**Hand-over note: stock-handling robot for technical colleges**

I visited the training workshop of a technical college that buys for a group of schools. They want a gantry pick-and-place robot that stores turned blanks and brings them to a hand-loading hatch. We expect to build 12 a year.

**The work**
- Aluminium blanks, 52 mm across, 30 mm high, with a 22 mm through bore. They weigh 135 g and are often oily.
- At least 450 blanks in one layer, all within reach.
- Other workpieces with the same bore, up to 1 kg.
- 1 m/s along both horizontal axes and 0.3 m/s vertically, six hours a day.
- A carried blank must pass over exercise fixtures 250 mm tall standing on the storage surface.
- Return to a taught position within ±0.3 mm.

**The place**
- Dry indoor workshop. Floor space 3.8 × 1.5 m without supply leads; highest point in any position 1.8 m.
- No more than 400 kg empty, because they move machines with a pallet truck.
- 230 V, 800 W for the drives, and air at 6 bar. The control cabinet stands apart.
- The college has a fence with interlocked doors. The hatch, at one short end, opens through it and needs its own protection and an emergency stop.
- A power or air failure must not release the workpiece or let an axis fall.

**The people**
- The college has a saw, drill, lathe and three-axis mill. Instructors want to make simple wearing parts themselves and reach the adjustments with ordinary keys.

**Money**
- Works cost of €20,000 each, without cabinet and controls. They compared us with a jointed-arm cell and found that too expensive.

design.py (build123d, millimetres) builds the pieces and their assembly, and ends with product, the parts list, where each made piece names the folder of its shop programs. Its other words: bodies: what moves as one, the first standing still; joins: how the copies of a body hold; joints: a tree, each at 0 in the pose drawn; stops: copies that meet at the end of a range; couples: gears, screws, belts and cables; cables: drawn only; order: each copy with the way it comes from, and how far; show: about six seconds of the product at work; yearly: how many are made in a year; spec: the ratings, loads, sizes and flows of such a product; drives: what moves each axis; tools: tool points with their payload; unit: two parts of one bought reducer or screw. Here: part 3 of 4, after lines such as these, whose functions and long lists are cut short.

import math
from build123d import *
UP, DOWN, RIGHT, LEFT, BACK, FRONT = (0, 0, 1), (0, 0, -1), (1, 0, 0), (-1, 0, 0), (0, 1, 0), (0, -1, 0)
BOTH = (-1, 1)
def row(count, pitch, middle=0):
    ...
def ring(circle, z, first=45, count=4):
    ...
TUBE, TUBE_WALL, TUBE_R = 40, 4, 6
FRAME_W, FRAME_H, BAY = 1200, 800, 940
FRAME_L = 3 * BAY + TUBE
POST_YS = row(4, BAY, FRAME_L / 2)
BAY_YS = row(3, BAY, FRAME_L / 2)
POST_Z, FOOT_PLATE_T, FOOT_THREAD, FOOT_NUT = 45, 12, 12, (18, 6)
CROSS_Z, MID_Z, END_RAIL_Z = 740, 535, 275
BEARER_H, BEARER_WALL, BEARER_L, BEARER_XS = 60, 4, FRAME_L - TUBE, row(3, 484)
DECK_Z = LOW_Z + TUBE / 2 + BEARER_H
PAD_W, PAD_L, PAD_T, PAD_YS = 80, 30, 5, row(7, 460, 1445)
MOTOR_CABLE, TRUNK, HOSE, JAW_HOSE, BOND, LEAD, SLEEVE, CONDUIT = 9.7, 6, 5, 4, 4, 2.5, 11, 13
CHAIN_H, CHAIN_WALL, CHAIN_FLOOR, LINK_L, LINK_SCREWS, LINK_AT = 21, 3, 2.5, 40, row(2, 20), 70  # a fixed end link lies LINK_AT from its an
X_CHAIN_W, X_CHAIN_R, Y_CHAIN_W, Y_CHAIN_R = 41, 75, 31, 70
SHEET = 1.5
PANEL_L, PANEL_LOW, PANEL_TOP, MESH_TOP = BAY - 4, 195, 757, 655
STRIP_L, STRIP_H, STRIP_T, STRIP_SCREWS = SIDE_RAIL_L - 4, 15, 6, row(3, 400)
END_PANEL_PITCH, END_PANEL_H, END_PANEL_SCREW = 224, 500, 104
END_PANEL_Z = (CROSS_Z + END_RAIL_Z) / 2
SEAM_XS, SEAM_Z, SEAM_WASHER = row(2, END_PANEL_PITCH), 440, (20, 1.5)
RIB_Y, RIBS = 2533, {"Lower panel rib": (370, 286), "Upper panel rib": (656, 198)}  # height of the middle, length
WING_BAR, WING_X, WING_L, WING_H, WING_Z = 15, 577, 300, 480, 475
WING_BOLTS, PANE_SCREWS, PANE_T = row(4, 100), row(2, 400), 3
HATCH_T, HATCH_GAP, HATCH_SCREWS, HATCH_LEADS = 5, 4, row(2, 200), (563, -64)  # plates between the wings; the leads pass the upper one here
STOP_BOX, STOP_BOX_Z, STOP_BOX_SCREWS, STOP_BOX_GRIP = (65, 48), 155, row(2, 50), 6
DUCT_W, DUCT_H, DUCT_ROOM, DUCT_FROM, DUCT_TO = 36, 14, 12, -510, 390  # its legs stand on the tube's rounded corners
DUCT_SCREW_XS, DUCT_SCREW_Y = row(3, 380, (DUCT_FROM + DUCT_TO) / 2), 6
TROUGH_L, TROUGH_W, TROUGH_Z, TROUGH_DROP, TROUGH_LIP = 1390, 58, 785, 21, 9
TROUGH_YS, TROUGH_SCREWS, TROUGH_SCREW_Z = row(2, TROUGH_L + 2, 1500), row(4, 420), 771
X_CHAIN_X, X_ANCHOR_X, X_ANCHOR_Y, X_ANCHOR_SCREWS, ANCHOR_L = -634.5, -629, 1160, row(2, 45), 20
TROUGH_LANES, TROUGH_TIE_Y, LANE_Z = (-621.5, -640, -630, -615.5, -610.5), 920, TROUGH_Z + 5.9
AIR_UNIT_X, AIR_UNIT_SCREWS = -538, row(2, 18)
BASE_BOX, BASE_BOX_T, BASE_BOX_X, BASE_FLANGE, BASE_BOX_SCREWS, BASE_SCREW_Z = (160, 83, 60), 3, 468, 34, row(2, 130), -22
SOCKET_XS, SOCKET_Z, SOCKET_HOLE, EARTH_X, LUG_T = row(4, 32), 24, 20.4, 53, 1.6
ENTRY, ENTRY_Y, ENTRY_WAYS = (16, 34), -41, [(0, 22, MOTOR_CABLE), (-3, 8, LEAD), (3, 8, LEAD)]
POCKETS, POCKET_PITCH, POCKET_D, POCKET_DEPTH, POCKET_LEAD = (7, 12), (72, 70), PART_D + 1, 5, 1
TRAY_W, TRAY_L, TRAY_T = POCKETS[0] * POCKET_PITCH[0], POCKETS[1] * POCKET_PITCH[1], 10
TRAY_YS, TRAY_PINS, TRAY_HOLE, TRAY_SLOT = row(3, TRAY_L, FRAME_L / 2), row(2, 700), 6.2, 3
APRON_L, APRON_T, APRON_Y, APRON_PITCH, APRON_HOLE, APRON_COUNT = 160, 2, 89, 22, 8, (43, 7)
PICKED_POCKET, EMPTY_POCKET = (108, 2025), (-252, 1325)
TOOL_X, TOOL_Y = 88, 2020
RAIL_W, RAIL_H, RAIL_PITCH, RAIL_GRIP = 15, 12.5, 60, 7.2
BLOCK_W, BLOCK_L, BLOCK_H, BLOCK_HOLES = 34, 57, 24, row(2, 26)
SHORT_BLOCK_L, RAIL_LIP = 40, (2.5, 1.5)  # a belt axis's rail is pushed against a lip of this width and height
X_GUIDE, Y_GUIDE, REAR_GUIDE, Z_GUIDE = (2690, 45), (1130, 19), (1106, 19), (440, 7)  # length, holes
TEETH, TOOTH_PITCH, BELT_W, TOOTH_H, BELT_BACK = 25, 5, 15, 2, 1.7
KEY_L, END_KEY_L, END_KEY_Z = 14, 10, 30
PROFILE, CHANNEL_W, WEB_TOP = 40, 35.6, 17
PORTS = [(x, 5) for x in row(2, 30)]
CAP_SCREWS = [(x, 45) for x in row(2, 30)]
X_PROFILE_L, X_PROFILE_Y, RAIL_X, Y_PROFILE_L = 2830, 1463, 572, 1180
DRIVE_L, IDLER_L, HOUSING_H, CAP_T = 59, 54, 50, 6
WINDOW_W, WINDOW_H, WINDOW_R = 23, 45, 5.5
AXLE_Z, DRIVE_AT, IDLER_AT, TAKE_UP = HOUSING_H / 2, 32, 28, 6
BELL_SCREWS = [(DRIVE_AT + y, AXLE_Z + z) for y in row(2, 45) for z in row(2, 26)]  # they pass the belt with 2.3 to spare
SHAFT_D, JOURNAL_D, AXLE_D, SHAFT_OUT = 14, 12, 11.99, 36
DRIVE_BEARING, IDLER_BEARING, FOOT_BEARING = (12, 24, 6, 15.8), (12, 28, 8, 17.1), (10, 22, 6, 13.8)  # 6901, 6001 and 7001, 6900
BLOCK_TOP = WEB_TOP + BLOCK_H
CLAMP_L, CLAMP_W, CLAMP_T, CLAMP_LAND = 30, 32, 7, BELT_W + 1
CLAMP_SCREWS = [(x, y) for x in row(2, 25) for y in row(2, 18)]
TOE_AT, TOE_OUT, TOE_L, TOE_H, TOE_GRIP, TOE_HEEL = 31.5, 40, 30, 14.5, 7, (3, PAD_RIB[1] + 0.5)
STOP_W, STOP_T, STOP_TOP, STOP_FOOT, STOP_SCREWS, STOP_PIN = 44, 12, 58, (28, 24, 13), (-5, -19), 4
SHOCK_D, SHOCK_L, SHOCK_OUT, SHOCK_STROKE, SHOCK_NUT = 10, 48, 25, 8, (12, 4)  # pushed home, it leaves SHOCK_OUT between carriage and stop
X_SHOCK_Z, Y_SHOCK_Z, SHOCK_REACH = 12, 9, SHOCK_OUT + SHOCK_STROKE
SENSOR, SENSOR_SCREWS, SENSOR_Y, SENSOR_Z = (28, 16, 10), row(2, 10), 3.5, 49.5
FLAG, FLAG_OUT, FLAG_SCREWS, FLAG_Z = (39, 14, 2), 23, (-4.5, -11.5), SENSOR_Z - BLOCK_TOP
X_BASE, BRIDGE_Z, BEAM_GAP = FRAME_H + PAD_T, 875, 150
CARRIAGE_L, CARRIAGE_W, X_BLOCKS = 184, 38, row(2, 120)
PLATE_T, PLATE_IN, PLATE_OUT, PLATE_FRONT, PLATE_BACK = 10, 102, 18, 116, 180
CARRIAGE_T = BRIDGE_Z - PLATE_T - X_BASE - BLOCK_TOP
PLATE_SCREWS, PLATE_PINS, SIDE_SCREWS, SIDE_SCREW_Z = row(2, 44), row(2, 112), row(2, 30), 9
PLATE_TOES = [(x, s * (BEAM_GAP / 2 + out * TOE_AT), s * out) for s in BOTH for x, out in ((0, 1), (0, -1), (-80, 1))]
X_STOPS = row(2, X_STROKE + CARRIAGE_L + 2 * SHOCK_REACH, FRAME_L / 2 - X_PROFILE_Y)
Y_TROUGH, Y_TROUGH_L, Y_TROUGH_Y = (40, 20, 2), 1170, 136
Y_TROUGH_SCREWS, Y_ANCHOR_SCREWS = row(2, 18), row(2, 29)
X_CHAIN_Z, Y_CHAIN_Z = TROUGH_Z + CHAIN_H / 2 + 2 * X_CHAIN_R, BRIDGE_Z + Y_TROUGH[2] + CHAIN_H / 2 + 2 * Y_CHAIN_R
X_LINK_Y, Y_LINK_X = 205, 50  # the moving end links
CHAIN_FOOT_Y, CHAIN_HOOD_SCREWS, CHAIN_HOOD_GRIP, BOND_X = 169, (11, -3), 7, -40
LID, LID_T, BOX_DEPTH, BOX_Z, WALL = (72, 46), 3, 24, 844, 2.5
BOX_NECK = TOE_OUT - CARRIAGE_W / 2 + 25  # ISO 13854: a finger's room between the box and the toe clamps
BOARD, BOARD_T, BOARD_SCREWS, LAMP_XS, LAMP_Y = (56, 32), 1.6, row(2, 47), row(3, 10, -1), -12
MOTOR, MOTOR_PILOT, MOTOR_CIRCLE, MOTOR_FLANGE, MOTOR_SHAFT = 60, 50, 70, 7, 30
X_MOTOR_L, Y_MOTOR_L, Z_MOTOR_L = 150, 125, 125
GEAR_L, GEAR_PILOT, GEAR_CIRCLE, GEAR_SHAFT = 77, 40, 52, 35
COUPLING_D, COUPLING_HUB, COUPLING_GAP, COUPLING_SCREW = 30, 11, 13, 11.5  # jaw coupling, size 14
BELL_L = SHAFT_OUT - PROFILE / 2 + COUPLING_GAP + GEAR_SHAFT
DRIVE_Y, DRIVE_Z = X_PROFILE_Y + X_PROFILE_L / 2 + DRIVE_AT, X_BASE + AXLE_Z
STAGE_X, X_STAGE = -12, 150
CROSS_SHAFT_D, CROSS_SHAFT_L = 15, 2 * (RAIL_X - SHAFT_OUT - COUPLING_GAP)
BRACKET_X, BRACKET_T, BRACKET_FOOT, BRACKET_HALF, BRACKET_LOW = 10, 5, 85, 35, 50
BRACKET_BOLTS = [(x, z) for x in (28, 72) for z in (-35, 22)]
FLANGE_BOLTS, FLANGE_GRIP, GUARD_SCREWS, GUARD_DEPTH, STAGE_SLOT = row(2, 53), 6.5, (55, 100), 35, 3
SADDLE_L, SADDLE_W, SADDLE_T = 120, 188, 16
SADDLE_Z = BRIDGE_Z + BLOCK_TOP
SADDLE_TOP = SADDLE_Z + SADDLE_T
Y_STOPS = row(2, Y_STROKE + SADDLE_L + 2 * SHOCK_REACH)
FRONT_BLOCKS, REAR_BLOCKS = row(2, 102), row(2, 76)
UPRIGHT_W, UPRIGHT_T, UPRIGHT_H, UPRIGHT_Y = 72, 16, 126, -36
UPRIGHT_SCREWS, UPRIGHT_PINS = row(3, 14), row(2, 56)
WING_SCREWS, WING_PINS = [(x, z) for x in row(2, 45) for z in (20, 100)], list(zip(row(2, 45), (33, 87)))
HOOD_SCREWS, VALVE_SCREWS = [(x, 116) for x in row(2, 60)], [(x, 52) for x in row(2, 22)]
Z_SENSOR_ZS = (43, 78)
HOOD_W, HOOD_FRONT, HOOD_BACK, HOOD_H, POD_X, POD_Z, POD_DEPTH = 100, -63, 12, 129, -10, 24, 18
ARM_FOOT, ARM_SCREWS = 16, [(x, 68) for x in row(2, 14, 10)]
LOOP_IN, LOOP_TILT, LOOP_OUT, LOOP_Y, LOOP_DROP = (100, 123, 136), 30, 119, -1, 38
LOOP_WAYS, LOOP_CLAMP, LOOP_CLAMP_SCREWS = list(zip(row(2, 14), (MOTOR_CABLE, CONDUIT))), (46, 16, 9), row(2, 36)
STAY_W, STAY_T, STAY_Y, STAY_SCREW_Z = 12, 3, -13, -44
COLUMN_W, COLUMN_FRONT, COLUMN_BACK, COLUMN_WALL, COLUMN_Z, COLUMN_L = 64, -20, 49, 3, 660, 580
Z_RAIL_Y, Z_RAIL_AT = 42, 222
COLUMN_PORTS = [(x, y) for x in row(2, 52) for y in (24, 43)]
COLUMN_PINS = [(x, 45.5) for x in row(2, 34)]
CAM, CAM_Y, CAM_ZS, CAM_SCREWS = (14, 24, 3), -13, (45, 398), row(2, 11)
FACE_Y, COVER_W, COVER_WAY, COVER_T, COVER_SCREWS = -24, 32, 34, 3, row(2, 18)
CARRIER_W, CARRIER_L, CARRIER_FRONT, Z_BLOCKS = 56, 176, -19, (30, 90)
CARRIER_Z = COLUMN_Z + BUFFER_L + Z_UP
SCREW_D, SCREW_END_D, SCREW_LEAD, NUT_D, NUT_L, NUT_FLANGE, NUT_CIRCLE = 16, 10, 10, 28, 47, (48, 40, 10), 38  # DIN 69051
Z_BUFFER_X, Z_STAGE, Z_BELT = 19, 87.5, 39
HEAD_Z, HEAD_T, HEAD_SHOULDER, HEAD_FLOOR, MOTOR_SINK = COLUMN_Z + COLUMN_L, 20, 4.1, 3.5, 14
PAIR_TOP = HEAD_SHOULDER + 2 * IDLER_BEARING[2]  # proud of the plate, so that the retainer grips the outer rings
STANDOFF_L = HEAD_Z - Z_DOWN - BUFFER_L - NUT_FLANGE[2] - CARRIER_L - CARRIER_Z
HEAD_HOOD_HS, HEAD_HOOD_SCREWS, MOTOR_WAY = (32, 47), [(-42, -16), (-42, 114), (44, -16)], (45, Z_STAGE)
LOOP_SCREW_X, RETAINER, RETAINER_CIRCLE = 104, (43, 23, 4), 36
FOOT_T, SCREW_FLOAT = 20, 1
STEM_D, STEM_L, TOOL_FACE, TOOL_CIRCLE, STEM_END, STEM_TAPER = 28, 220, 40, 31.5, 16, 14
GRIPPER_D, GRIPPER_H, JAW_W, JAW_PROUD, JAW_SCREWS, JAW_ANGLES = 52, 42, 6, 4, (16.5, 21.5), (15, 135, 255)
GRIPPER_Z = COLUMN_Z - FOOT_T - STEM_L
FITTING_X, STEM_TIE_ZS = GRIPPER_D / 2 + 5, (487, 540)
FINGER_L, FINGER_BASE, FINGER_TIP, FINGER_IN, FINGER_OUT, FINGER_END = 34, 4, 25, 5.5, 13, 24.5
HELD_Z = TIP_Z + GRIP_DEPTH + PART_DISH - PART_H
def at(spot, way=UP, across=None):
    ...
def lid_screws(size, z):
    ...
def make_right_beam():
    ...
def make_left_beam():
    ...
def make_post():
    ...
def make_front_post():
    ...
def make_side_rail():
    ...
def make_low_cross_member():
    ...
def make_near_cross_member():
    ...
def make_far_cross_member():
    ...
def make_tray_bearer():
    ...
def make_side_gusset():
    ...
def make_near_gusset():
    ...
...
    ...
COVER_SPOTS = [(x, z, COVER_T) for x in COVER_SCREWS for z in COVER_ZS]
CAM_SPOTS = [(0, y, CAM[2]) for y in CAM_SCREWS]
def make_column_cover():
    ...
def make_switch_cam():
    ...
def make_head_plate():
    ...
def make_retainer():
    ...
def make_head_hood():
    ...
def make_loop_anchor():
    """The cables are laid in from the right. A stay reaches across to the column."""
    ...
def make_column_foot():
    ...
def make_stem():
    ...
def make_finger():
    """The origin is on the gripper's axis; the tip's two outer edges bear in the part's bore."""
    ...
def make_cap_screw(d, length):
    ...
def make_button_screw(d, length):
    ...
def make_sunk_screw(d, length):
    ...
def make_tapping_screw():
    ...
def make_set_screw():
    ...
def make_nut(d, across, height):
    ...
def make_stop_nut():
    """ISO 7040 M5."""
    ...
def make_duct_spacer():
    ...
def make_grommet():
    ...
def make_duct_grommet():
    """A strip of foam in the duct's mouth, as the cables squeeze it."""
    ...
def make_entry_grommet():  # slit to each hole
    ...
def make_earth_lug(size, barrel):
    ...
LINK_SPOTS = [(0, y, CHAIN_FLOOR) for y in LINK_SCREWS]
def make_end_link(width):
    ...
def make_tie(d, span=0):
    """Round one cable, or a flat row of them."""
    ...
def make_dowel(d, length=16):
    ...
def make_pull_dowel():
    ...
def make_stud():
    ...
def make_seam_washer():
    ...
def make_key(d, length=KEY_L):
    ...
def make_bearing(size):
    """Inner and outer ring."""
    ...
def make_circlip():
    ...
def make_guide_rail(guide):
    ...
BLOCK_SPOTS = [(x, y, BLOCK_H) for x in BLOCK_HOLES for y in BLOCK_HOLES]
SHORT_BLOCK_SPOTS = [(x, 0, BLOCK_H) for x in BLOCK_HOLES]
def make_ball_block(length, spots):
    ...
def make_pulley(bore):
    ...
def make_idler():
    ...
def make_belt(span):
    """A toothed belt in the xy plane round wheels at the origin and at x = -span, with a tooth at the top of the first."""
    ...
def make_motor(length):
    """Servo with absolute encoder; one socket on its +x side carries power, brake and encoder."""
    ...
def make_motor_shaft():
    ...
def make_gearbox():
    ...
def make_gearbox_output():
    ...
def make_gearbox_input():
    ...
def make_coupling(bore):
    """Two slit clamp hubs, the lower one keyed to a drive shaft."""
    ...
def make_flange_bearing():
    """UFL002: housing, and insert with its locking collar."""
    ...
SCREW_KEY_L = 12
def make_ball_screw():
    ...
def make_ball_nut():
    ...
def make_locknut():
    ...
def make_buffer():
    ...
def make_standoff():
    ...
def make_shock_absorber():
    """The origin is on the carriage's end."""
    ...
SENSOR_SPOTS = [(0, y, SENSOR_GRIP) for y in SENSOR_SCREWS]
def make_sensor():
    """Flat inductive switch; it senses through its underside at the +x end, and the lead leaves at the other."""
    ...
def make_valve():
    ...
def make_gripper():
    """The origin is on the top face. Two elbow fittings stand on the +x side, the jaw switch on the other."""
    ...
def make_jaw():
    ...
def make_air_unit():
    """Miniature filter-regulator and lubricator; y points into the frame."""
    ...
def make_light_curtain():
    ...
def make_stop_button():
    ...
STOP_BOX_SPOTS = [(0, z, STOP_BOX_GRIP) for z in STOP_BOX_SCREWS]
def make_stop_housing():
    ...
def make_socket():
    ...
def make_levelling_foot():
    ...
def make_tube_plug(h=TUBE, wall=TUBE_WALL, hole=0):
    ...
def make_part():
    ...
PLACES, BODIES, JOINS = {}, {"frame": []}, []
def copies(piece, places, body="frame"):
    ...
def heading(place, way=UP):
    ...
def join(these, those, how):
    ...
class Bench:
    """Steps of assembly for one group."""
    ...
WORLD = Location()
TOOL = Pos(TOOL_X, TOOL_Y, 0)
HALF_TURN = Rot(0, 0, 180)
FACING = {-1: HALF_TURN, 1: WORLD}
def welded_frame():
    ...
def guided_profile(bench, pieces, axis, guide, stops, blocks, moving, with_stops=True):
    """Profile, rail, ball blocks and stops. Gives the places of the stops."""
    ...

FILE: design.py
def shock_absorbers(bench, ends):
    for end in ends:
        bench.put("Shock absorber", end, travel=30)
        bench.put("Shock nut", end, travel=40)


def switch_flags(bench, places):
    for place in places:
        bench.put("Switch flag", place, travel=20)
        bench.screws("Screw M3x8", place, FLAG_SPOTS)


def limit_switch(bench, place):
    bench.put("Limit switch", place)
    bench.screws("Screw M3x12", place, SENSOR_SPOTS)


def stop_switches(bench, faces, side):
    for s, face in zip(BOTH, faces):
        limit_switch(bench, face * at((s * side * STOP_W / 2, SENSOR_Y, SENSOR_Z), (s * side, 0, 0), FRONT))


def drive_wheel(axis, length, out):
    return axis * Pos(0, length / 2 + DRIVE_AT, AXLE_Z) * Rot(-6 * 360 / TEETH, 0, 0) * at((0, 0, 0), (out, 0, 0), UP)


def axis_ends(bench, axis, length, out, driven, idling):
    """Drive and idler ends; out is the side on which the drive shaft stands out. Gives the places of both housings."""
    drive_end, idler_end = axis * Pos(0, length / 2, 0), axis * Pos(0, -length / 2, 0) * HALF_TURN
    drive = Bench(bench.name + " drive end", bench.body)
    housing = drive.put("Drive housing", drive_end)
    wheel = drive_wheel(axis, length, out)
    drive.put("Pulley", wheel, heading(drive_end, BACK), body=driven)
    keyed = Bench(bench.name + " shaft", driven)
    shaft = keyed.put("Drive shaft", wheel)
    keyed.put("Key", wheel, heading(wheel, RIGHT))
    drive.mount(keyed, heading(wheel), 60)
    for s in BOTH:
        seat = drive_end * at((s * WINDOW_W / 2, DRIVE_AT, AXLE_Z), (s, 0, 0))
        inner, outer = drive.bearing("6901", seat, driven, bench.body)
        join([inner], shaft, "press")
        join([outer], housing, "press")
        drive.put("Circlip", seat * Pos(0, 0, DRIVE_BEARING[2]))
    drive.set_screw(wheel, SHAFT_D, driven)
    drive.put("Coupling key", wheel * Pos(0, 0, END_KEY_Z), heading(wheel, RIGHT), body=driven)

    tail = Bench(bench.name + " idler end", bench.body)
    tail.put("Idler housing", idler_end)
    hub = idler_end * at((0, IDLER_AT, AXLE_Z), RIGHT)
    roller = Bench(bench.name + " idler", bench.body)
    idler = roller.put("Idler", hub * Rot(0, 0, 90), body=idling)
    width = IDLER_BEARING[2]
    for z in (-width, 0):
        join(roller.bearing("6001", hub * Pos(0, 0, z), bench.body, idling)[1:], idler, "press")
    for s in BOTH:
        roller.put("Idler spacer", hub * at((0, 0, s * width), (0, 0, s)))
    tail.mount(roller, heading(idler_end, BACK), 60)
    tail.put("Idler axle", hub)
    tail.screws("Screw M4x30", idler_end, [(x, IDLER_L, AXLE_Z) for x, _ in PORTS], BACK)  # they tension the belt
    for group, end, screw, grip in ((drive, drive_end, "Screw M4x70", DRIVE_L), (tail, idler_end, "Screw M4x65", IDLER_L)):
        bench.mount(group, heading(end, BACK))
        bench.screws(screw, end, [(x, grip, z) for x, z in PORTS], BACK)
    return drive_end, idler_end


def close_axis(bench, belt, ends):
    bench.thread(belt, ends[0] * at((0, DRIVE_AT, AXLE_Z), RIGHT))
    for end, length in zip(ends, (DRIVE_L, IDLER_L)):
        bench.put("End cap", end * Pos(0, length, 0), heading(end, BACK))
        bench.screws("Sunk screw M3x12", end, [(x, length + CAP_T, z) for x, z in CAP_SCREWS], BACK)


def belt_clamps(bench, underside, middles):
    for y in middles:
        bench.put("Belt clamp", underside * Pos(0, y, -CLAMP_T), DOWN)
        bench.screws("Screw M4x16", underside * Pos(0, y, CLAMP_GRIP), [(u, v, 0) for u, v in CLAMP_SCREWS])


def x_axis(s, name):
    bench, axis = Bench(name + " X axis"), Pos(s * RAIL_X, X_PROFILE_Y, X_BASE)
    faces = guided_profile(bench, ("X profile", "X guide rail", "Ball block"), axis, X_GUIDE, X_STOPS, [TOOL_Y - X_PROFILE_Y + y for y in X_BLOCKS], "bridge")
    ends = axis_ends(bench, axis, X_PROFILE_L, -s, "x shaft", name + " idler")
    slide, underside = Bench(name + " carriage", "bridge"), Pos(s * RAIL_X, TOOL_Y, X_BASE + BLOCK_TOP) * FACING[s]
    carriage = slide.put("X carriage", underside)
    belt_clamps(slide, underside, CLAMPS)
    join(slide.put("Dowel 5", [underside * Pos(0, y, CARRIAGE_T - 8) for y in PLATE_PINS]), carriage, "press")
    shock_absorbers(slide, [underside * at((0, e * CARRIAGE_L / 2, X_SHOCK_Z), (0, e, 0)) for e in BOTH])
    if s < 0:
        switch_flags(slide, [underside * at((CARRIAGE_W / 2, e * CARRIAGE_L / 2, FLAG_Z), RIGHT, (0, e, 0)) for e in BOTH])
    bench.mount(slide)
    bench.screws("Screw M4x16", underside, [(x, middle + y, BLOCK_GRIP) for middle in X_BLOCKS for x, y, _ in BLOCK_SPOTS], body="bridge")
    close_axis(bench, "X belt", ends)
    if s < 0:
        stop_switches(bench, faces, s)
    return bench


def gearbox(bench, letter, place, output, way, clocked=None):
    rotor = letter.lower() + " rotor"
    bench.unit([(f"{letter} gearbox", place, bench.body), (f"{letter} gearbox output", clocked or place, output), (f"{letter} gearbox input", place, rotor)], way)


def motor(bench, letter, place, screw, turn=WORLD):
    bench.unit([(f"{letter} motor", place, bench.body), (f"{letter} motor shaft", place * turn, letter.lower() + " rotor")], heading(place, DOWN))
    bench.screws(screw, place, ring(MOTOR_CIRCLE, -MOTOR_FLANGE), DOWN)


COUPLED = Pos(0, 0, SHAFT_OUT + COUPLING_GAP / 2)
BRACKET = Pos(BRACKET_X, DRIVE_Y, DRIVE_Z - X_STAGE)
X_GEAR = BRACKET * at((BRACKET_T, 0, 0), LEFT)


def x_drive():
    bench = Bench("X drive")
    bench.put("Drive bracket", BRACKET)
    gearbox(bench, "X", X_GEAR, "x gear", RIGHT)
    bench.screws("Screw M5x12", X_GEAR, ring(GEAR_CIRCLE, BRACKET_T, 0))  # a key reaches all four past the belt, to tension it
    motor(bench, "X", X_GEAR * Pos(0, 0, -GEAR_L), "Screw M5x16")
    join(["X gearbox input-1"], ["X motor shaft-1"], "clamp")
    low = at((STAGE_X, DRIVE_Y, DRIVE_Z - X_STAGE), LEFT)
    bench.put("Pulley", low, body="x gear")
    bench.set_screw(low, SHAFT_D, "x gear")
    flange = BRACKET * at((BRACKET_T, 0, X_STAGE), RIGHT)
    _, insert = bench.unit([("Flange bearing", flange, "frame"), ("Flange bearing insert", flange, "x shaft")], RIGHT)
    bench.screws("Button screw M5x12", flange, [(x, 0, FLANGE_GRIP) for x in FLANGE_BOLTS])  # their play lines the bearing up
    line = at((0, DRIVE_Y, DRIVE_Z), RIGHT)
    shaft = bench.put("Cross shaft", line, LEFT, 600, "x shaft")
    join([insert], shaft, "clamp")
    high = line * Pos(0, 0, STAGE_X)
    bench.put("Key", high * Pos((CROSS_SHAFT_D - SHAFT_D) / 2, 0, 0), BACK, body="x shaft")
    bench.put("Shaft pulley", high, LEFT, 560, "x shaft")
    bench.set_screw(high, CROSS_SHAFT_D, "x shaft")
    bench.thread("X stage belt", high * Rot(0, 0, 90) * Rot(180, 0, 0))  # endless, it goes on with the second pulley
    guard = BRACKET * at((0, 0, 0), LEFT, FRONT)
    bench.put("Belt guard", guard, travel=580)
    bench.screws("Screw M4x12", guard, [(0, y, 7) for y in GUARD_SCREWS])
    for k, s in enumerate(BOTH):
        place = drive_wheel(Pos(s * RAIL_X, X_PROFILE_Y, X_BASE), X_PROFILE_L, -s) * COUPLED  # its inner hub has no key, so that the bridge can be squared
        join(bench.put("X coupling", place, (s, 0, 0), body="x shaft"), shaft + [f"Drive shaft-{k + 1}"], "clamp")
    return bench


def toe_clamps(bench, places, screw, body):
    for way in {tuple(heading(p, RIGHT)): None for p in places}:
        names = copies("Toe clamp", [p for p in places if tuple(heading(p, RIGHT)) == way], body)
        bench.steps.append({"put": names, "path": [[6 * v for v in way], [0, 0, 20]]})
    bench.put(screw, [p * Pos(0, 0, TOE_GRIP) for p in places], travel=26, body=body)


FRONT_BEAM, REAR_BEAM = (Pos(0, TOOL_Y + s * BEAM_GAP / 2, BRIDGE_Z) * Rot(0, 0, 90) for s in BOTH)
BELL = FRONT_BEAM * at((PROFILE / 2, Y_PROFILE_L / 2 + DRIVE_AT, AXLE_Z), RIGHT)
UPRIGHT = TOOL * Pos(0, UPRIGHT_Y, SADDLE_TOP)


def loop_clamp(bench, place):
    bench.put("Loop clamp", place, travel=20)
    bench.screws("Tapping screw 2.9x9.5", place, LOOP_CLAMP_SPOTS)


def chain_arm(main):
    arm, top = Bench("chain arm", "carriage"), TOOL * Pos(0, 0, SADDLE_TOP)
    link = TOOL * at((Y_LINK_X, Y_TROUGH_Y, Y_CHAIN_Z - CHAIN_H / 2), UP, BACK)
    arm.put("Chain arm", top)
    arm.put("Y chain", link)
    arm.screws("Tapping screw 2.9x9.5", link, LINK_SPOTS)
    loop_clamp(arm, top * LOW_CLAMP)
    main.mount(arm)
    main.screws("Screw M4x25", top, [(x, y, ARM_FOOT) for x, y in ARM_SCREWS], body="carriage")


def bridge(main):
    for s in BOTH:
        seat = Pos(s * RAIL_X, TOOL_Y, BRIDGE_Z)
        main.put("Bridge plate", seat * (Pos(0, 0, -PLATE_T) if s > 0 else Rot(0, 180, 0)), UP, body="bridge")
        main.screws("Screw M6x20", seat, [(0, y, 0) for y in PLATE_SCREWS], body="bridge")
    front, rear = Bench("front beam", "bridge"), Bench("rear beam", "bridge")
    guided_profile(front, ("Y profile", "Y guide rail", "Short ball block"), FRONT_BEAM, Y_GUIDE, Y_STOPS, [y - TOOL_X for y in FRONT_BLOCKS], "carriage", with_stops=False)
    ends = axis_ends(front, FRONT_BEAM, Y_PROFILE_L, 1, "y shaft", "y idler")
    stop_switches(rear, guided_profile(rear, ("Y profile", "Rear guide rail", "Short ball block"), REAR_BEAM, REAR_GUIDE, Y_STOPS, [y - TOOL_X for y in REAR_BLOCKS], "carriage"), 1)
    main.mount(front)
    main.mount(rear)
    toe_clamps(main, [at((s * (RAIL_X + x), TOOL_Y + y, BRIDGE_Z), UP, (0, out, 0)) for s in BOTH for x, y, out in PLATE_TOES], "Screw M5x16", "bridge")

    slide, underside = Bench("Y carriage", "carriage"), TOOL * Pos(0, 0, SADDLE_Z)
    saddle = slide.put("Saddle", underside)
    belt_clamps(slide, FRONT_BEAM * Pos(0, -TOOL_X, BLOCK_TOP), CLAMPS)
    join(slide.put("Dowel 5", [UPRIGHT * Pos(x, 0, -8) for x in UPRIGHT_PINS]), saddle, "press")
    slide.put("Upright", UPRIGHT)
    slide.screws("Screw M6x20", underside, [(x, UPRIGHT_Y, 7) for x in UPRIGHT_SCREWS], DOWN)
    shock_absorbers(slide, [underside * at((s * SADDLE_L / 2, BEAM_GAP / 2, Y_SHOCK_Z), (s, 0, 0)) for s in BOTH])
    switch_flags(slide, [underside * at((s * SADDLE_L / 2, SADDLE_W / 2, FLAG_Z), BACK, (s, 0, 0)) for s in BOTH])
    main.mount(slide)
    main.screws("Screw M4x16", underside, [(x, y, BLOCK_GRIP) for x, y in SADDLE_SPOTS], body="carriage")
    chain_arm(main)
    main.body = "bridge"
    close_axis(main, "Y belt", ends)

    drive, face = Bench("Y drive", "bridge"), BELL * Pos(0, 0, BELL_L)
    wheel = drive_wheel(FRONT_BEAM, Y_PROFILE_L, 1)
    gearbox(drive, "Y", face * Rot(180, 0, 0), "y shaft", BACK, wheel * Pos(0, 0, PROFILE / 2 + BELL_L) * Rot(180, 0, 0))
    motor(drive, "Y", face * Pos(0, 0, GEAR_L) * Rot(180, 0, 0), "Screw M5x16")
    join(["Y gearbox input-1"], ["Y motor shaft-1"], "clamp")
    coupling = drive.put("Y coupling", wheel * COUPLED, FRONT, body="y shaft")
    join(coupling, ["Y gearbox output-1", "Drive shaft-3"], "clamp")
    drive.put("Bell", BELL, FRONT, 80)
    drive.screws("Screw M5x60", face, ring(GEAR_CIRCLE, -BELL_GRIP, 0), DOWN)
    main.mount(drive, BACK, 240)
    main.screws("Screw M4x50", ends[0], [(-PROFILE / 2, y, z) for y, z in BELL_SCREWS], LEFT)


HEAD, FOOT, CARRIER = TOOL * Pos(0, 0, HEAD_Z), TOOL * Pos(0, 0, COLUMN_Z - FOOT_T), TOOL * Pos(0, 0, CARRIER_Z)


def z_column():
    bench, column = Bench("Z column", "column"), TOOL * Pos(0, 0, COLUMN_Z)
    section = bench.put("Column", column)
    for z, way in ((6, DOWN), (COLUMN_L - 6, UP)):
        join(bench.put("Dowel 3", [column * at((x, y, z), way) for x, y in COLUMN_PINS], travel=20), section, "press")
    rail = column * at((0, Z_RAIL_Y, Z_RAIL_AT), FRONT)
    bench.put("Z guide rail", rail, travel=80)
    bench.screws("Screw M4x14", rail, [(0, y, RAIL_GRIP) for y in row(Z_GUIDE[1], RAIL_PITCH)])
    for z in Z_BLOCKS:
        bench.put("Ball block", CARRIER * at((0, Z_RAIL_Y, z), FRONT), UP, 340, "carriage")
    bench.put("Nut carrier", CARRIER, FRONT, body="carriage")
    bench.screws("Screw M4x35", CARRIER, [(x, Z_RAIL_Y - BLOCK_H - CARRIER_GRIP, middle + z) for middle in Z_BLOCKS for x, z, _ in BLOCK_SPOTS], FRONT, "carriage")
    bench.unit([("Ball screw", HEAD * Pos(0, 0, HEAD_SHOULDER), "z screw"), ("Ball nut", CARRIER * Pos(0, 0, CARRIER_L), "carriage")], UP, 620)
    bench.screws("Screw M5x20", CARRIER, ring(NUT_CIRCLE, CARRIER_L + NUT_FLANGE[2]), body="carriage")
    post = CARRIER * Pos(Z_BUFFER_X, 0, CARRIER_L + NUT_FLANGE[2])
    for piece, z in (("Stud", 7), ("Standoff", 0), ("Buffer", STANDOFF_L)):
        bench.put(piece, post * Pos(0, 0, z), travel=150, body="carriage")

    foot = Bench("foot and stem", "column")
    stem = foot.put("Stem", FOOT * Pos(0, 0, -STEM_L))
    join(foot.put("Dowel 6", FOOT * Pos(0, 0, -8)) + foot.put("Dowel 6", FOOT * at((0, 0, 8 - STEM_L), DOWN)), stem, "press")
    plate = foot.put("Column foot", FOOT)
    foot.screws("Screw M4x30", FOOT, ring(TOOL_CIRCLE, FOOT_T))
    foot.put("Buffer", FOOT * Pos(Z_BUFFER_X, 0, FOOT_T))
    join(foot.bearing("6900", column * Pos(0, 0, -FOOT_BEARING[2]), "z screw", "column")[1:], plate, "press")  # the screw's end slides in it
    bench.mount(foot, DOWN)
    bench.screws("Screw M4x25", FOOT, [(x, y, 5) for x, y in COLUMN_PORTS], DOWN)

    head = Bench("head", "column")
    head.put("Head plate", HEAD)
    flange = HEAD * Pos(0, Z_STAGE, MOTOR_SINK)
    motor(head, "Z", flange, "Screw M5x20", HALF_TURN)
    head.put("Nut M5", [flange * Pos(p) for p in ring(MOTOR_CIRCLE, HEAD_T - MOTOR_SINK)])
    head.put("Loop anchor", HEAD, DOWN)
    head.screws("Tapping screw 2.9x9.5", HEAD, [(LOOP_SCREW_X, LOOP_Y + y, HEAD_FLOOR) for y, _ in LOOP_WAYS])
    bench.mount(head, UP, 160)
    bench.screws("Screw M4x30", HEAD, [(x, y, HEAD_T) for x, y in COLUMN_PORTS])
    for k in range(2):
        bench.bearing("7001", HEAD * Pos(0, 0, HEAD_SHOULDER + k * IDLER_BEARING[2]), "z screw", "column")
    bench.put("Locknut", HEAD * Pos(0, 0, PAIR_TOP), body="z screw")
    bench.put("Retainer", HEAD * Pos(0, 0, PAIR_TOP))
    bench.screws("Screw M3x10", HEAD, ring(RETAINER_CIRCLE, PAIR_TOP + RETAINER[2]))
    driven, driver = HEAD * at((0, 0, Z_BELT), DOWN), HEAD * Pos(0, Z_STAGE, Z_BELT) * HALF_TURN
    bench.put("Screw key", driven, RIGHT, body="z screw")
    for piece, place, bore, body in (("Screw pulley", driven, SCREW_END_D, "z screw"), ("Pulley", driver, SHAFT_D, "z rotor")):
        bench.put(piece, place, UP, body=body)
        bench.set_screw(place, bore, body)
    bench.thread("Z belt", HEAD * at((0, 0, Z_BELT), UP, FRONT))  # endless, it goes on with the second pulley
    cover = column * at((0, FACE_Y, 0), FRONT)
    bench.put("Column cover", cover)
    bench.screws("Sunk screw M3x8", cover, COVER_SPOTS)
    for z in CAM_ZS:
        cam = column * at((-COLUMN_W / 2, CAM_Y, z), LEFT)
        bench.put("Switch cam", cam)
        bench.screws("Sunk screw M3x6", cam, CAM_SPOTS)
    bench.screws("Button screw M3x6", HEAD, [(COLUMN_W / 2 + STAY_T, STAY_Y, STAY_SCREW_Z)], RIGHT)
    loop_clamp(bench, HEAD * HIGH_CLAMP)
    bench.put("Head hood", HEAD * Pos(0, 0, HEAD_T))
    bench.screws("Screw M4x16", HEAD, [(x, y, HEAD_T + 8) for x, y in HEAD_HOOD_SCREWS])
    gripper(bench)
    join(bench.tie("Stem tie", [TOOL * Pos(1, 0, z) for z in STEM_TIE_ZS]), stem, "tie")
    return bench


def gripper(bench):
    top = TOOL * Pos(0, 0, GRIPPER_Z)
    jaws = {f"jaw {k + 1}": top * Pos(0, 0, -GRIPPER_H) * Rot(0, 0, angle) for k, angle in enumerate(JAW_ANGLES)}
    bench.unit([("Gripper", top, "column"), *[("Gripper jaw", place, body) for body, place in jaws.items()]], DOWN, 30)
    bench.screws("Screw M4x45", top, ring(TOOL_CIRCLE, 6 - GRIPPER_H, count=2), DOWN, "column")
    for body, place in jaws.items():
        bench.put("Finger", place * Pos(0, 0, -JAW_PROUD), DOWN, 20, body)
        bench.screws("Screw M2.5x8", place, [(x, 0, -JAW_PROUD - FINGER_BASE) for x in JAW_SCREWS], DOWN, body)
    bench.put("Part", TOOL * Pos(0, 0, HELD_Z), DOWN, 20, "held part")


def board_and_lid(main, box, board_z, lid, depth):
    main.put("Distributor board", box * Pos(0, 0, board_z))
    main.screws("Tapping screw 2.9x9.5", box, [(x, 0, board_z + BOARD_T) for x in BOARD_SCREWS])
    main.put(lid, box * Pos(0, 0, depth))
    main.screws("Tapping screw 2.9x9.5", box, lid_screws(LID, depth + LID_T))


BOX = at((-RAIL_X - CARRIAGE_W / 2 - BOX_NECK, TOOL_Y, BOX_Z), LEFT, FRONT)
BASE = Pos(BASE_BOX_X, 0, CROSS_Z + TUBE / 2)
EARTH = BASE * at((EARTH_X, POST_YS[0], 0), UP, FRONT)

BRIDGE_EARTH = at((-RAIL_X - BOND_X, TOOL_Y + CHAIN_FOOT_Y, BRIDGE_Z), UP, BACK)


def carriage_fittings(main):
    main.body = "carriage"
    top = TOOL * Pos(0, 0, SADDLE_TOP)
    join(main.put("Pull dowel", [UPRIGHT * at((x, UPRIGHT_T / 2 + 8, z), FRONT) for x, z in WING_PINS], travel=30), ["Nut carrier-1"], "press")
    main.screws("Screw M5x20", UPRIGHT, [(x, 5.5 - UPRIGHT_T / 2, z) for x, z in WING_SCREWS], FRONT)
    for z in Z_SENSOR_ZS:
        limit_switch(main, UPRIGHT * at((-UPRIGHT_W / 2, 0, z), LEFT))
    valve = UPRIGHT * at((0, -UPRIGHT_T / 2, VALVE_SCREWS[0][1]), FRONT)
    main.put("Valve", valve)
    main.screws("Screw M3x16", valve, [(x, 0, 10) for x, _ in VALVE_SCREWS])
    main.put("Carriage hood", top, FRONT, 120)
    main.screws("Screw M4x16", UPRIGHT, [(x, -UPRIGHT_T / 2 - 8, z) for x, z in HOOD_SCREWS], FRONT)
    main.put("Grommet", top * at(POD_ENTRY, LEFT), travel=15)
    board_and_lid(main, top * POD, 3, "Hood lid", POD_DEPTH)
    main.tie("Y tie", [TOOL * at((Y_LINK_X - LINK_L / 2, Y_TROUGH_Y, Y_CHAIN_Z), LEFT)])  # behind the end link, it takes the pull off the plugs


def bridge_fittings(main):
    main.body = "bridge"
    side_z = X_BASE + BLOCK_TOP + SIDE_SCREW_Z
    main.put("Bridge box", BOX)
    main.screws("Screw M4x16", BOX, [(x, side_z - BOX_Z, BOX_GRIP - BOX_NECK) for x in SIDE_SCREWS])
    main.put("Grommet", [BOX * at((-LID[0] / 2, y, z), LEFT) for y, z, _ in BOX_ENTRIES[:2]], travel=15)
    board_and_lid(main, BOX, BOX_BOARD_Z, "Box lid", BOX_DEPTH)
    guard = at((RAIL_X + CARRIAGE_W / 2, TOOL_Y, side_z), RIGHT)
    main.put("End guard", guard)
    main.screws("Screw M4x16", guard, [(x, 0, 8) for x in SIDE_SCREWS])
    way, trough = Bench("Y cable way", "bridge"), Pos(0, TOOL_Y + Y_TROUGH_Y, BRIDGE_Z)
    way.put("Y trough", trough)
    fixed_end(way, "Y", *[trough * at((x, 0, Y_TROUGH[2]), UP, BACK) for x in (0, LINK_AT)], Y_ANCHOR_SCREWS, Y_TROUGH[2])
    main.mount(way, path=[[0, 0, 3], [0, 100, 0]])
    main.screws("Button screw M4x10", trough, [(s * RAIL_X, y, Y_TROUGH[2]) for s in BOTH for y in Y_TROUGH_SCREWS])
    main.put("Earth lug", BRIDGE_EARTH)
    main.screws("Button screw M4x10", BRIDGE_EARTH, [(0, 0, LUG_T)])
    hood, seat = Bench("chain hood", "bridge"), Pos(-RAIL_X, TOOL_Y, BRIDGE_Z)
    link = at((X_CHAIN_X, TOOL_Y + X_LINK_Y, X_CHAIN_Z + CHAIN_H / 2), DOWN)
    hood.put("Chain hood", seat)
    hood.put("X chain", link)
    hood.screws("Tapping screw 2.9x9.5", link, LINK_SPOTS)
    hood.tie("X tie", [at((X_CHAIN_X, TOOL_Y + X_LINK_Y - LINK_L / 2, X_CHAIN_Z), FRONT)])
    main.mount(hood)
    main.screws("Screw M4x16", seat, [(-x, CHAIN_FOOT_Y, CHAIN_HOOD_GRIP) for x in CHAIN_HOOD_SCREWS])


def fixed_end(bench, letter, anchor, link, screws, floor):
    """A cable anchor and an energy chain's fixed end link, on a trough's floor of this thickness."""
    bench.put(f"{letter} anchor", anchor, travel=25)
    bench.screws("Tapping screw 2.9x9.5", anchor, [(x, 0, -floor) for x in screws], DOWN)
    bench.put(f"{letter} chain", link, travel=25)
    bench.screws("Button screw M3x8", link, LINK_SPOTS)
    bench.put("Nut M3", [link * at((0, y, -floor), DOWN) for y in LINK_SCREWS], travel=10)


def frame_fittings(main):
    main.body = "frame"
    for y in TROUGH_YS:
        trough = Pos(-FRAME_W / 2, y, TROUGH_Z)
        main.put("X trough", trough, LEFT)
        main.screws("Button screw M4x6", trough, [(-SHEET, s, TROUGH_SCREW_Z - TROUGH_Z) for s in TROUGH_SCREWS], LEFT)
    fixed_end(main, "X", Pos(X_ANCHOR_X, X_ANCHOR_Y, TROUGH_Z), Pos(X_CHAIN_X, X_ANCHOR_Y + LINK_AT, TROUGH_Z), X_ANCHOR_SCREWS, SHEET)
    main.tie("Trough tie", [at(((min(TROUGH_LANES) + max(TROUGH_LANES)) / 2, TROUGH_TIE_Y, LANE_Z), FRONT)])
    roof = Pos(0, POST_YS[0], CROSS_Z + TUBE / 2 + DUCT_ROOM + SHEET)
    main.put("Duct spacer", [roof * Pos(x, DUCT_SCREW_Y, -DUCT_ROOM - SHEET) for x in DUCT_SCREW_XS])
    lined = Bench("lined duct")
    join(lined.put("Duct", roof * Rot(180, 0, 0), UP), lined.put("Duct grommet", Pos(DUCT_FROM, 0, CROSS_Z + TUBE / 2), DOWN), "glue")
    main.mount(lined, UP, 60)
    main.screws("Button screw M3x20", roof, [(x, DUCT_SCREW_Y, 0) for x in DUCT_SCREW_XS])
    main.put("Air unit", Pos(AIR_UNIT_X, 0, CROSS_Z), FRONT)
    main.screws("Screw M3x20", WORLD, [(AIR_UNIT_X + x, -16, CROSS_Z) for x in AIR_UNIT_SCREWS], FRONT)

    width, out, _ = BASE_BOX
    box = Bench("base box")
    box.put("Base box", BASE)
    for x, piece in zip(SOCKET_XS, ("Motor socket", "Motor socket", "Signal socket", "Motor socket")):
        box.put(piece, BASE * at((x, -out, SOCKET_Z), FRONT))
    box.put("Socket nut", [BASE * at((x, BASE_BOX_T - out, SOCKET_Z), BACK) for x in SOCKET_XS], travel=15)
    main.mount(box, FRONT)
    main.screws("Button screw M5x12", BASE, [(x, -BASE_BOX_T, BASE_SCREW_Z) for x in BASE_BOX_SCREWS], FRONT)
    earth_point = BASE * at((0, -BASE_BOX_T, BASE_SCREW_Z), FRONT, DOWN)  # the lug points aside, so that its conductor clears the hatch's roof
    main.put("Main earth lug", earth_point, travel=20)
    main.screws("Screw M6x12", earth_point, [(0, 0, LUG_T)])
    main.put("Earth lug", EARTH, travel=80)
    main.screws("Button screw M4x6", EARTH, [(0, 0, LUG_T)])
    main.put("Entry grommet", BASE * Pos(width / 2, ENTRY_Y, 0))
    main.put("Base lid", BASE, travel=100)
    main.screws("Button screw M4x6", BASE, BASE_LID_SPOTS, FRONT)


def panels(main):
    for x in row(5, END_PANEL_PITCH):
        place = at((x, FRAME_L + SHEET, END_PANEL_Z), FRONT)
        main.put("End panel" if x else "Middle panel", place, BACK)
        main.screws("Button screw M4x6", place, END_PANEL_SCREWS, DOWN)
    for y, way, fastener in ((FRAME_L, FRONT, "Button screw M4x10"), (FRAME_L + SHEET, BACK, "Nut M4")):
        seams = [at((x, y, SEAM_Z), way) for x in SEAM_XS]
        main.put("Seam washer", seams, travel=15)
        main.put(fastener, [p * Pos(0, 0, SEAM_WASHER[1]) for p in seams], travel=15)
    side = lambda s, y: at((s * FRAME_W / 2, y, PANEL_LOW), (s, 0, 0), (0, s, 0))
    mesh, near = Bench("mesh guard"), side(1, BAY_YS[0])
    mesh.put("Mesh panel", near)
    mesh.put("Mesh strip", near * Pos(0, MESH_STRIP_SCREWS[0][1], -STRIP_T / 2), LEFT)
    mesh.screws("Button screw M4x6", near, MESH_STRIP_SCREWS)
    main.mount(mesh, RIGHT)
    main.screws("Button screw M4x6", near, SIDE_PANEL_SCREWS)
    ribbed, far = Bench("ribbed panel"), side(1, BAY_YS[2])
    ribbed.put("Right panel", far)
    for piece, (z, length) in RIBS.items():
        middle = far * Pos(RIB_Y - BAY_YS[2], z - PANEL_LOW, 0)
        ribbed.put(piece, middle * Pos(0, 0, -STRIP_T / 2), LEFT)
        ribbed.screws("Button screw M4x6", middle, [(0, y, SHEET) for y in rib_screws(length)])
    main.mount(ribbed, RIGHT)
    main.screws("Button screw M4x6", far, SIDE_PANEL_SCREWS)
    for y in BAY_YS:
        main.put("Left panel", side(-1, y))
        main.screws("Button screw M4x6", side(-1, y), SIDE_PANEL_SCREWS)


def wings(main):
    for s, name in zip(BOTH, ("left wing", "right wing")):
        wing, middle = Bench(name), Pos(s * WING_X, -WING_L / 2, WING_Z)
        stiles = wing.put("Wing stile", [middle * Pos(0, y, 0) for y in row(2, WING_L - WING_BAR)])
        join(wing.put("Wing rail", [middle * Pos(0, 0, z) for z in row(2, WING_H - WING_BAR)], RIGHT), stiles, "weld")  # TIG
        main.mount(wing, FRONT)
        main.screws("Button screw M4x20", middle, [(0, WING_L / 2 - WING_BAR, z) for z in WING_BOLTS], FRONT)
        pane, curtain = middle * at((s * WING_BAR / 2, 0, 0), (s, 0, 0)), middle * at((-s * WING_BAR / 2, (WING_BAR - WING_L) / 2, 0), (-s, 0, 0))
        main.put("Wing pane", pane)
        main.screws("Button screw M4x10", pane, PANE_SPOTS)
        main.put("Light curtain", curtain)
        main.screws("Button screw M4x20", curtain, [(0, z, 14) for z in PANE_SCREWS])
    roof, floor = Pos(0, -WING_L / 2, WING_Z + WING_H / 2), Pos(0, -WING_L / 2, WING_Z - WING_H / 2 - HATCH_T)
    main.put("Hatch roof", roof, FRONT, 320)
    main.screws("Button screw M4x10", roof, [(x, y, HATCH_T) for x, y in HATCH_SPOTS])
    main.put("Hatch floor", floor, DOWN)
    main.screws("Button screw M4x10", floor, [(x, y, 0) for x, y in HATCH_SPOTS], DOWN)
    station = at((WING_X, -WING_L, WING_Z + STOP_BOX_Z), FRONT)  # outside the curtain, where the loader stands
    main.unit([("Stop housing", station, "frame"), ("Stop button", station * Pos(0, 0, STOP_BOX[1]), "frame")], FRONT)
    main.screws("Screw M4x16", station, STOP_BOX_SPOTS)


SEAT_Z = DECK_Z + TRAY_T - POCKET_DEPTH


def stock(main):
    apron = Pos(0, APRON_Y, DECK_Z)
    main.put("Apron", apron)
    main.screws("Button screw M4x6", apron, APRON_SPOTS)
    for k, (s, middle) in enumerate((s, y) for y in reversed(TRAY_YS) for s in BOTH):
        loaded = Bench(f"loaded tray {k + 1}")
        tray = loaded.put("Tray", Pos(s * TRAY_W / 2, middle, DECK_Z) * FACING[s])
        join(tray, ["Tray bearer-2", f"Tray bearer-{2 + s}"], "rests")
        pockets = [(x, y) for x in row(POCKETS[0], POCKET_PITCH[0], s * TRAY_W / 2) for y in row(POCKETS[1], POCKET_PITCH[1], middle)]
        join(loaded.put("Part", [Pos(*p, SEAT_Z) for p in pockets if p not in (PICKED_POCKET, EMPTY_POCKET)], travel=40), tray, "rests")
        main.mount(loaded, UP, 650)


def assembly_order():
    main = Bench("robot")
    main.mount(welded_frame())  # MAG fillet welds throughout
    panels(main)
    main.mount(x_axis(-1, "left"))  # each axis is pushed against its pads' edges
    main.mount(x_drive(), path=[[20, 0, 0], [0, 150, 0]])
    main.screws("Screw M5x14", BRACKET, [(x, FRAME_L - DRIVE_Y, z) for x, z in BRACKET_BOLTS], FRONT)
    main.mount(x_axis(1, "right"), path=[[20, 0, 0], [0, 0, 100]])
    toe_clamps(main, [Pos(s * RAIL_X + out * TOE_AT, y, X_BASE) * FACING[out] for s in BOTH for out in BOTH for y in PAD_YS], "Screw M5x12", "frame")
    stock(main)  # in use the trays stay in, and the robot carries parts to and from the rows at the hatch
    bridge(main)
    main.mount(z_column(), UP, 800)
    carriage_fittings(main)
    bridge_fittings(main)
    frame_fittings(main)
    wings(main)
    return main.steps


ORDER = assembly_order()


def placed(piece, shape):
    return [place * shape for place in PLACES[piece]]


if __name__ == "__main__":
    assembly = Compound(children=[
        *placed("Left beam", make_left_beam()),  # Left beam
        *placed("Front post", make_front_post()),  # Front post
        *placed("Post", make_post()),  # Post
        *placed("Side rail", make_side_rail()),  # Side rail
        *placed("Side gusset", make_side_gusset()),  # Side gusset
        *placed("Foot plate", make_foot_plate()),  # Foot plate
        *placed("Rail pad", make_rail_pad()),  # Rail pad
        *placed("Right beam", make_right_beam()),  # Right beam
        *placed("Low cross member", make_low_cross_member()),  # Low cross member
        *placed("Near cross member", make_near_cross_member()),  # Near cross member
        *placed("Far cross member", make_far_cross_member()),  # Far cross member
        *placed("Near gusset", make_near_gusset()),  # Near gusset
        *placed("Far gusset", make_far_gusset()),  # Far gusset
        *placed("Tray bearer", make_tray_bearer()),  # Tray bearer
        *placed("Hanger", make_hanger()),  # Hanger
        *placed("Post lug", make_post_lug()),  # Post lug
        *placed("Levelling foot", make_levelling_foot()),  # Levelling foot
        *placed("Foot nut", make_nut(FOOT_THREAD, *FOOT_NUT)),  # Foot nut
        *placed("Tube plug", make_tube_plug()),  # Tube plug
        *placed("Cable plug", make_tube_plug(hole=MOTOR_CABLE + 0.3)),  # Cable plug
        *placed("Bearer plug", make_tube_plug(BEARER_H, BEARER_WALL)),  # Bearer plug
        *placed("Dowel 6", make_dowel(6)),  # Dowel 6
        *placed("Tray pin", make_tray_pin()),  # Tray pin
        *placed("End panel", make_end_panel()),  # End panel
        *placed("Middle panel", make_middle_panel()),  # Middle panel
        *placed("Seam washer", make_seam_washer()),  # Seam washer
        *placed("Nut M4", make_nut(4, 7, 3.2)),  # Nut M4
        *placed("Mesh panel", make_mesh_panel()),  # Mesh panel
        *placed("Mesh strip", make_mesh_strip()),  # Mesh strip
        *placed("Right panel", make_right_panel()),  # Right panel
        *placed("Lower panel rib", make_panel_rib("Lower panel rib")),  # Lower panel rib
        *placed("Upper panel rib", make_panel_rib("Upper panel rib")),  # Upper panel rib
        *placed("Left panel", make_side_panel()),  # Left panel
        *placed("X profile", make_x_profile()),  # X profile
        *placed("X guide rail", make_guide_rail(X_GUIDE)),  # X guide rail
        *placed("Ball block", make_ball_block(BLOCK_L, BLOCK_SPOTS)),  # Ball block
        *placed("Stop", make_stop()),  # Stop
        *placed("Buffer", make_buffer()),  # Buffer
        *placed("Drive housing", make_drive_housing()),  # Drive housing
        *placed("Pulley", make_pulley(SHAFT_D)),  # Pulley
        *placed("Drive shaft", make_drive_shaft()),  # Drive shaft
        *placed("Key", make_key(SHAFT_D)),  # Key
        *placed("Bearing 6901 inner", make_bearing(DRIVE_BEARING)[0]),  # Bearing 6901 inner
        *placed("Bearing 6901 outer", make_bearing(DRIVE_BEARING)[1]),  # Bearing 6901 outer
        *placed("Circlip", make_circlip()),  # Circlip
        *placed("Coupling key", make_key(JOURNAL_D, END_KEY_L)),  # Coupling key
        *placed("Idler housing", make_idler_housing()),  # Idler housing
        *placed("Idler", make_idler()),  # Idler
        *placed("Bearing 6001 inner", make_bearing(IDLER_BEARING)[0]),  # Bearing 6001 inner
        *placed("Bearing 6001 outer", make_bearing(IDLER_BEARING)[1]),  # Bearing 6001 outer
        *placed("Idler spacer", make_idler_spacer()),  # Idler spacer
        *placed("Idler axle", make_idler_axle()),  # Idler axle
        *placed("X carriage", make_x_carriage()),  # X carriage
        *placed("Belt clamp", make_belt_clamp()),  # Belt clamp
        *placed("Shock absorber", make_shock_absorber()),  # Shock absorber
        *placed("Shock nut", make_nut(SHOCK_D, *SHOCK_NUT)),  # Shock nut
        *placed("Switch flag", make_switch_flag()),  # Switch flag
        *placed("Dowel 5", make_dowel(5)),  # Dowel 5
        *placed("X belt", make_belt(X_PROFILE_L + DRIVE_AT + IDLER_AT)),  # X belt
        *placed("End cap", make_end_cap()),  # End cap
        *placed("Limit switch", make_sensor()),  # Limit switch
        *placed("Drive bracket", make_drive_bracket()),  # Drive bracket
        *placed("X gearbox", make_gearbox()),  # X gearbox
        *placed("X gearbox output", make_gearbox_output()),  # X gearbox output
        *placed("X gearbox input", make_gearbox_input()),  # X gearbox input
        *placed("X motor", make_motor(X_MOTOR_L)),  # X motor
        *placed("X motor shaft", make_motor_shaft()),  # X motor shaft
        *placed("Flange bearing", make_flange_bearing()[0]),  # Flange bearing
        *placed("Flange bearing insert", make_flange_bearing()[1]),  # Flange bearing insert
        *placed("Cross shaft", make_cross_shaft()),  # Cross shaft
        *placed("Shaft pulley", make_pulley(CROSS_SHAFT_D)),  # Shaft pulley
        *placed("X stage belt", make_belt(X_STAGE)),  # X stage belt
        *placed("Belt guard", make_belt_guard()),  # Belt guard
        *placed("X coupling", make_coupling(CROSS_SHAFT_D)),  # X coupling
        *placed("Toe clamp", make_toe_clamp()),  # Toe clamp
        *placed("Apron", make_apron()),  # Apron
        *placed("Tray", make_tray()),  # Tray
        *placed("Part", make_part()),  # Part
        *placed("Bridge plate", make_bridge_plate()),  # Bridge plate
        *placed("Y profile", make_y_profile()),  # Y profile
        *placed("Y guide rail", make_guide_rail(Y_GUIDE)),  # Y guide rail
        *placed("Rear guide rail", make_guide_rail(REAR_GUIDE)),  # Rear guide rail
        *placed("Short ball block", make_ball_block(SHORT_BLOCK_L, SHORT_BLOCK_SPOTS)),  # Short ball block
        *placed("Saddle", make_saddle()),  # Saddle
        *placed("Upright", make_upright()),  # Upright
        *placed("Y belt", make_belt(Y_PROFILE_L + DRIVE_AT + IDLER_AT)),  # Y belt
        *placed("Y gearbox", make_gearbox()),  # Y gearbox
        *placed("Y gearbox output", make_gearbox_output()),  # Y gearbox output
        *placed("Y gearbox input", make_gearbox_input()),  # Y gearbox input
        *placed("Y motor", make_motor(Y_MOTOR_L)),  # Y motor
        *placed("Y motor shaft", make_motor_shaft()),  # Y motor shaft
        *placed("Y coupling", make_coupling(SHAFT_D)),  # Y coupling
        *placed("Bell", make_bell()),  # Bell
        *placed("Column", make_column()),  # Column
        *placed("Dowel 3", make_dowel(3, 12)),  # Dowel 3
        *placed("Z guide rail", make_guide_rail(Z_GUIDE)),  # Z guide rail
        *placed("Nut carrier", make_nut_carrier()),  # Nut carrier
        *placed("Ball screw", make_ball_screw()),  # Ball screw
        *placed("Ball nut", make_ball_nut()),  # Ball nut
        *placed("Stem", make_stem()),  # Stem
        *placed("Column foot", make_column_foot()),  # Column foot
        *placed("Bearing 6900 inner", make_bearing(FOOT_BEARING)[0]),  # Bearing 6900 inner
        *placed("Bearing 6900 outer", make_bearing(FOOT_BEARING)[1]),  # Bearing 6900 outer
        *placed("Head plate", make_head_plate()),  # Head plate
        *placed("Standoff", make_standoff()),  # Standoff
        *placed("Stud", make_stud()),  # Stud
        *placed("Z motor", make_motor(Z_MOTOR_L)),  # Z motor
        *placed("Z motor shaft", make_motor_shaft()),  # Z motor shaft
        *placed("Nut M5", make_stop_nut()),  # Nut M5
        *placed("Loop anchor", make_loop_anchor()),  # Loop anchor
        *placed("Loop clamp", make_loop_clamp()),  # Loop clamp
        *placed("Bearing 7001 inner", make_bearing(IDLER_BEARING)[0]),  # Bearing 7001 inner
        *placed("Bearing 7001 outer", make_bearing(IDLER_BEARING)[1]),  # Bearing 7001 outer
        *placed("Locknut", make_locknut()),  # Locknut
        *placed("Retainer", make_retainer()),  # Retainer
        *placed("Screw key", make_key(SCREW_END_D, SCREW_KEY_L)),  # Screw key
        *placed("Screw pulley", make_pulley(SCREW_END_D)),  # Screw pulley
        *placed("Z belt", make_belt(Z_STAGE)),  # Z belt
        *placed("Column cover", make_column_cover()),  # Column cover
        *placed("Switch cam", make_switch_cam()),  # Switch cam
        *placed("Head hood", make_head_hood()),  # Head hood
        *placed("Gripper", make_gripper()),  # Gripper
        *placed("Gripper jaw", make_jaw()),  # Gripper jaw
        *placed("Finger", make_finger()),  # Finger
        *placed("Stem tie", make_tie(STEM_D, 8)),  # Stem tie
        *placed("Pull dowel", make_pull_dowel()),  # Pull dowel
        *placed("Valve", make_valve()),  # Valve
        *placed("Chain arm", make_chain_arm()),  # Chain arm
        *placed("Y chain", make_end_link(Y_CHAIN_W)),  # Y chain
        *placed("Carriage hood", make_carriage_hood()),  # Carriage hood
        *placed("Grommet", make_grommet()),  # Grommet
        *placed("Distributor board", make_distributor_board()),  # Distributor board
        *placed("Hood lid", make_lid()),  # Hood lid
        *placed("Y tie", make_tie(11, 14)),  # Y tie
        *placed("Bridge box", make_bridge_box()),  # Bridge box
        *placed("Box lid", make_lid()),  # Box lid
        *placed("End guard", make_end_guard()),  # End guard
        *placed("Chain hood", make_chain_hood()),  # Chain hood
        *placed("X chain", make_end_link(X_CHAIN_W)),  # X chain
        *placed("Nut M3", make_nut(3, 5.5, 2.4)),  # Nut M3
        *placed("X tie", make_tie(11, 24)),  # X tie
        *placed("Y trough", make_y_trough()),  # Y trough
        *placed("Y anchor", make_y_anchor()),  # Y anchor
        *placed("X trough", make_x_trough()),  # X trough
        *placed("X anchor", make_x_anchor()),  # X anchor
        *placed("Trough tie", make_tie(10, max(TROUGH_LANES) - min(TROUGH_LANES))),  # Trough tie
        *placed("Duct spacer", make_duct_spacer()),  # Duct spacer
        *placed("Duct", make_duct()),  # Duct
        *placed("Duct grommet", make_duct_grommet()),  # Duct grommet
        *placed("Air unit", make_air_unit()),  # Air unit
        *placed("Base box", make_base_box()),  # Base box
        *placed("Motor socket", make_socket()),  # Motor socket
        *placed("Signal socket", make_socket()),  # Signal socket
        *placed("Socket nut", make_nut(20, 24, 4)),  # Socket nut
        *placed("Earth lug", make_earth_lug(4, 4.5)),  # Earth lug
        *placed("Main earth lug", make_earth_lug(6, 7)),  # Main earth lug
        *placed("Entry grommet", make_entry_grommet()),  # Entry grommet
        *placed("Base lid", make_base_lid()),  # Base lid
        *placed("Stop button", make_stop_button()),  # Stop button
        *placed("Stop housing", make_stop_housing()),  # Stop housing
        *placed("Wing stile", make_wing_stile()),  # Wing stile
        *placed("Wing rail", make_wing_rail()),  # Wing rail
        *placed("Wing pane", make_wing_pane()),  # Wing pane
        *placed("Hatch roof", make_hatch_roof()),  # Hatch roof
        *placed("Hatch floor", make_hatch_floor()),  # Hatch floor
        *placed("Light curtain", make_light_curtain()),  # Light curtain
        *placed("Button screw M4x6", make_button_screw(4, 6)),  # Button screw M4x6
        *placed("Screw M4x14", make_cap_screw(4, 14)),  # Screw M4x14
        *placed("Button screw M4x20", make_button_screw(4, 20)),  # Button screw M4x20
        *placed("Set screw", make_set_screw()),  # Set screw
        *placed("Screw M4x30", make_cap_screw(4, 30)),  # Screw M4x30
        *placed("Screw M4x65", make_cap_screw(4, 65)),  # Screw M4x65
        *placed("Screw M4x16", make_cap_screw(4, 16)),  # Screw M4x16
        *placed("Sunk screw M3x12", make_sunk_screw(3, 12)),  # Sunk screw M3x12
        *placed("Screw M3x12", make_cap_screw(3, 12)),  # Screw M3x12
        *placed("Screw M5x12", make_cap_screw(5, 12)),  # Screw M5x12
        *placed("Screw M5x16", make_cap_screw(5, 16)),  # Screw M5x16
        *placed("Button screw M5x12", make_button_screw(5, 12)),  # Button screw M5x12
        *placed("Screw M4x12", make_cap_screw(4, 12)),  # Screw M4x12
        *placed("Screw M5x14", make_cap_screw(5, 14)),  # Screw M5x14
        *placed("Screw M6x20", make_cap_screw(6, 20)),  # Screw M6x20
        *placed("Screw M5x60", make_cap_screw(5, 60)),  # Screw M5x60
        *placed("Screw M4x50", make_cap_screw(4, 50)),  # Screw M4x50
        *placed("Screw M4x35", make_cap_screw(4, 35)),  # Screw M4x35
        *placed("Screw M5x20", make_cap_screw(5, 20)),  # Screw M5x20
        *placed("Screw M4x25", make_cap_screw(4, 25)),  # Screw M4x25
        *placed("Tapping screw 2.9x9.5", make_tapping_screw()),  # Tapping screw 2.9x9.5
        *placed("Screw M3x10", make_cap_screw(3, 10)),  # Screw M3x10
        *placed("Sunk screw M3x8", make_sunk_screw(3, 8)),  # Sunk screw M3x8
        *placed("Sunk screw M3x6", make_sunk_screw(3, 6)),  # Sunk screw M3x6
        *placed("Screw M4x45", make_cap_screw(4, 45)),  # Screw M4x45
        *placed("Screw M2.5x8", make_cap_screw(2.5, 8)),  # Screw M2.5x8
        *placed("Screw M3x16", make_cap_screw(3, 16)),  # Screw M3x16
        *placed("Button screw M4x10", make_button_screw(4, 10)),  # Button screw M4x10
        *placed("Screw M3x20", make_cap_screw(3, 20)),  # Screw M3x20
        *placed("Screw M3x8", make_cap_screw(3, 8)),  # Screw M3x8
        *placed("Screw M4x70", make_cap_screw(4, 70)),  # Screw M4x70
        *placed("Screw M6x12", make_cap_screw(6, 12)),  # Screw M6x12
        *placed("Button screw M3x6", make_button_screw(3, 6)),  # Button screw M3x6
        *placed("Button screw M3x8", make_button_screw(3, 8)),  # Button screw M3x8
        *placed("Button screw M3x20", make_button_screw(3, 20)),  # Button screw M3x20
    ])


# Cables, hoses and their chains

ORANGE, GREEN, AIR, BLACK, GREY = "#e8823a rubber", "#5f9468 rubber", "#4f8fa6 rubber", "black rubber", "#8d9088 rubber"
X_BEND_Y, Y_BEND_X = 2580, 380
LOOP = [(101, 71, 1010, -51), (105, 14, 957, -26), (110, -43, 952, 21), (115, -85, 1014, 88), (118, -50, 1104, 123)]  # x, y, z, degrees of climb


def run(body, origin, *stations):
    """Stations (x, y, z, way) on a body, measured from origin."""
    return [[body, [round(a + b, 2) for a, b in zip(s[:3], origin)], [round(v, 3) + 0.0 for v in Vector(s[3]).normalized()]] for s in stations]


def on_frame(*stations):
    return run("frame", (0, 0, 0), *stations)


def on_bridge(*stations):
    return run("bridge", (0, TOOL_Y, 0), *stations)


def on_carriage(*stations):
    return run("carriage", (TOOL_X, TOOL_Y, 0), *stations)


def on_column(*stations):
    return run("column", (TOOL_X, TOOL_Y, 0), *stations)


def cable(d, finish, *runs):
    return {"d": d, "finish": finish, "through": sum(runs, [])}
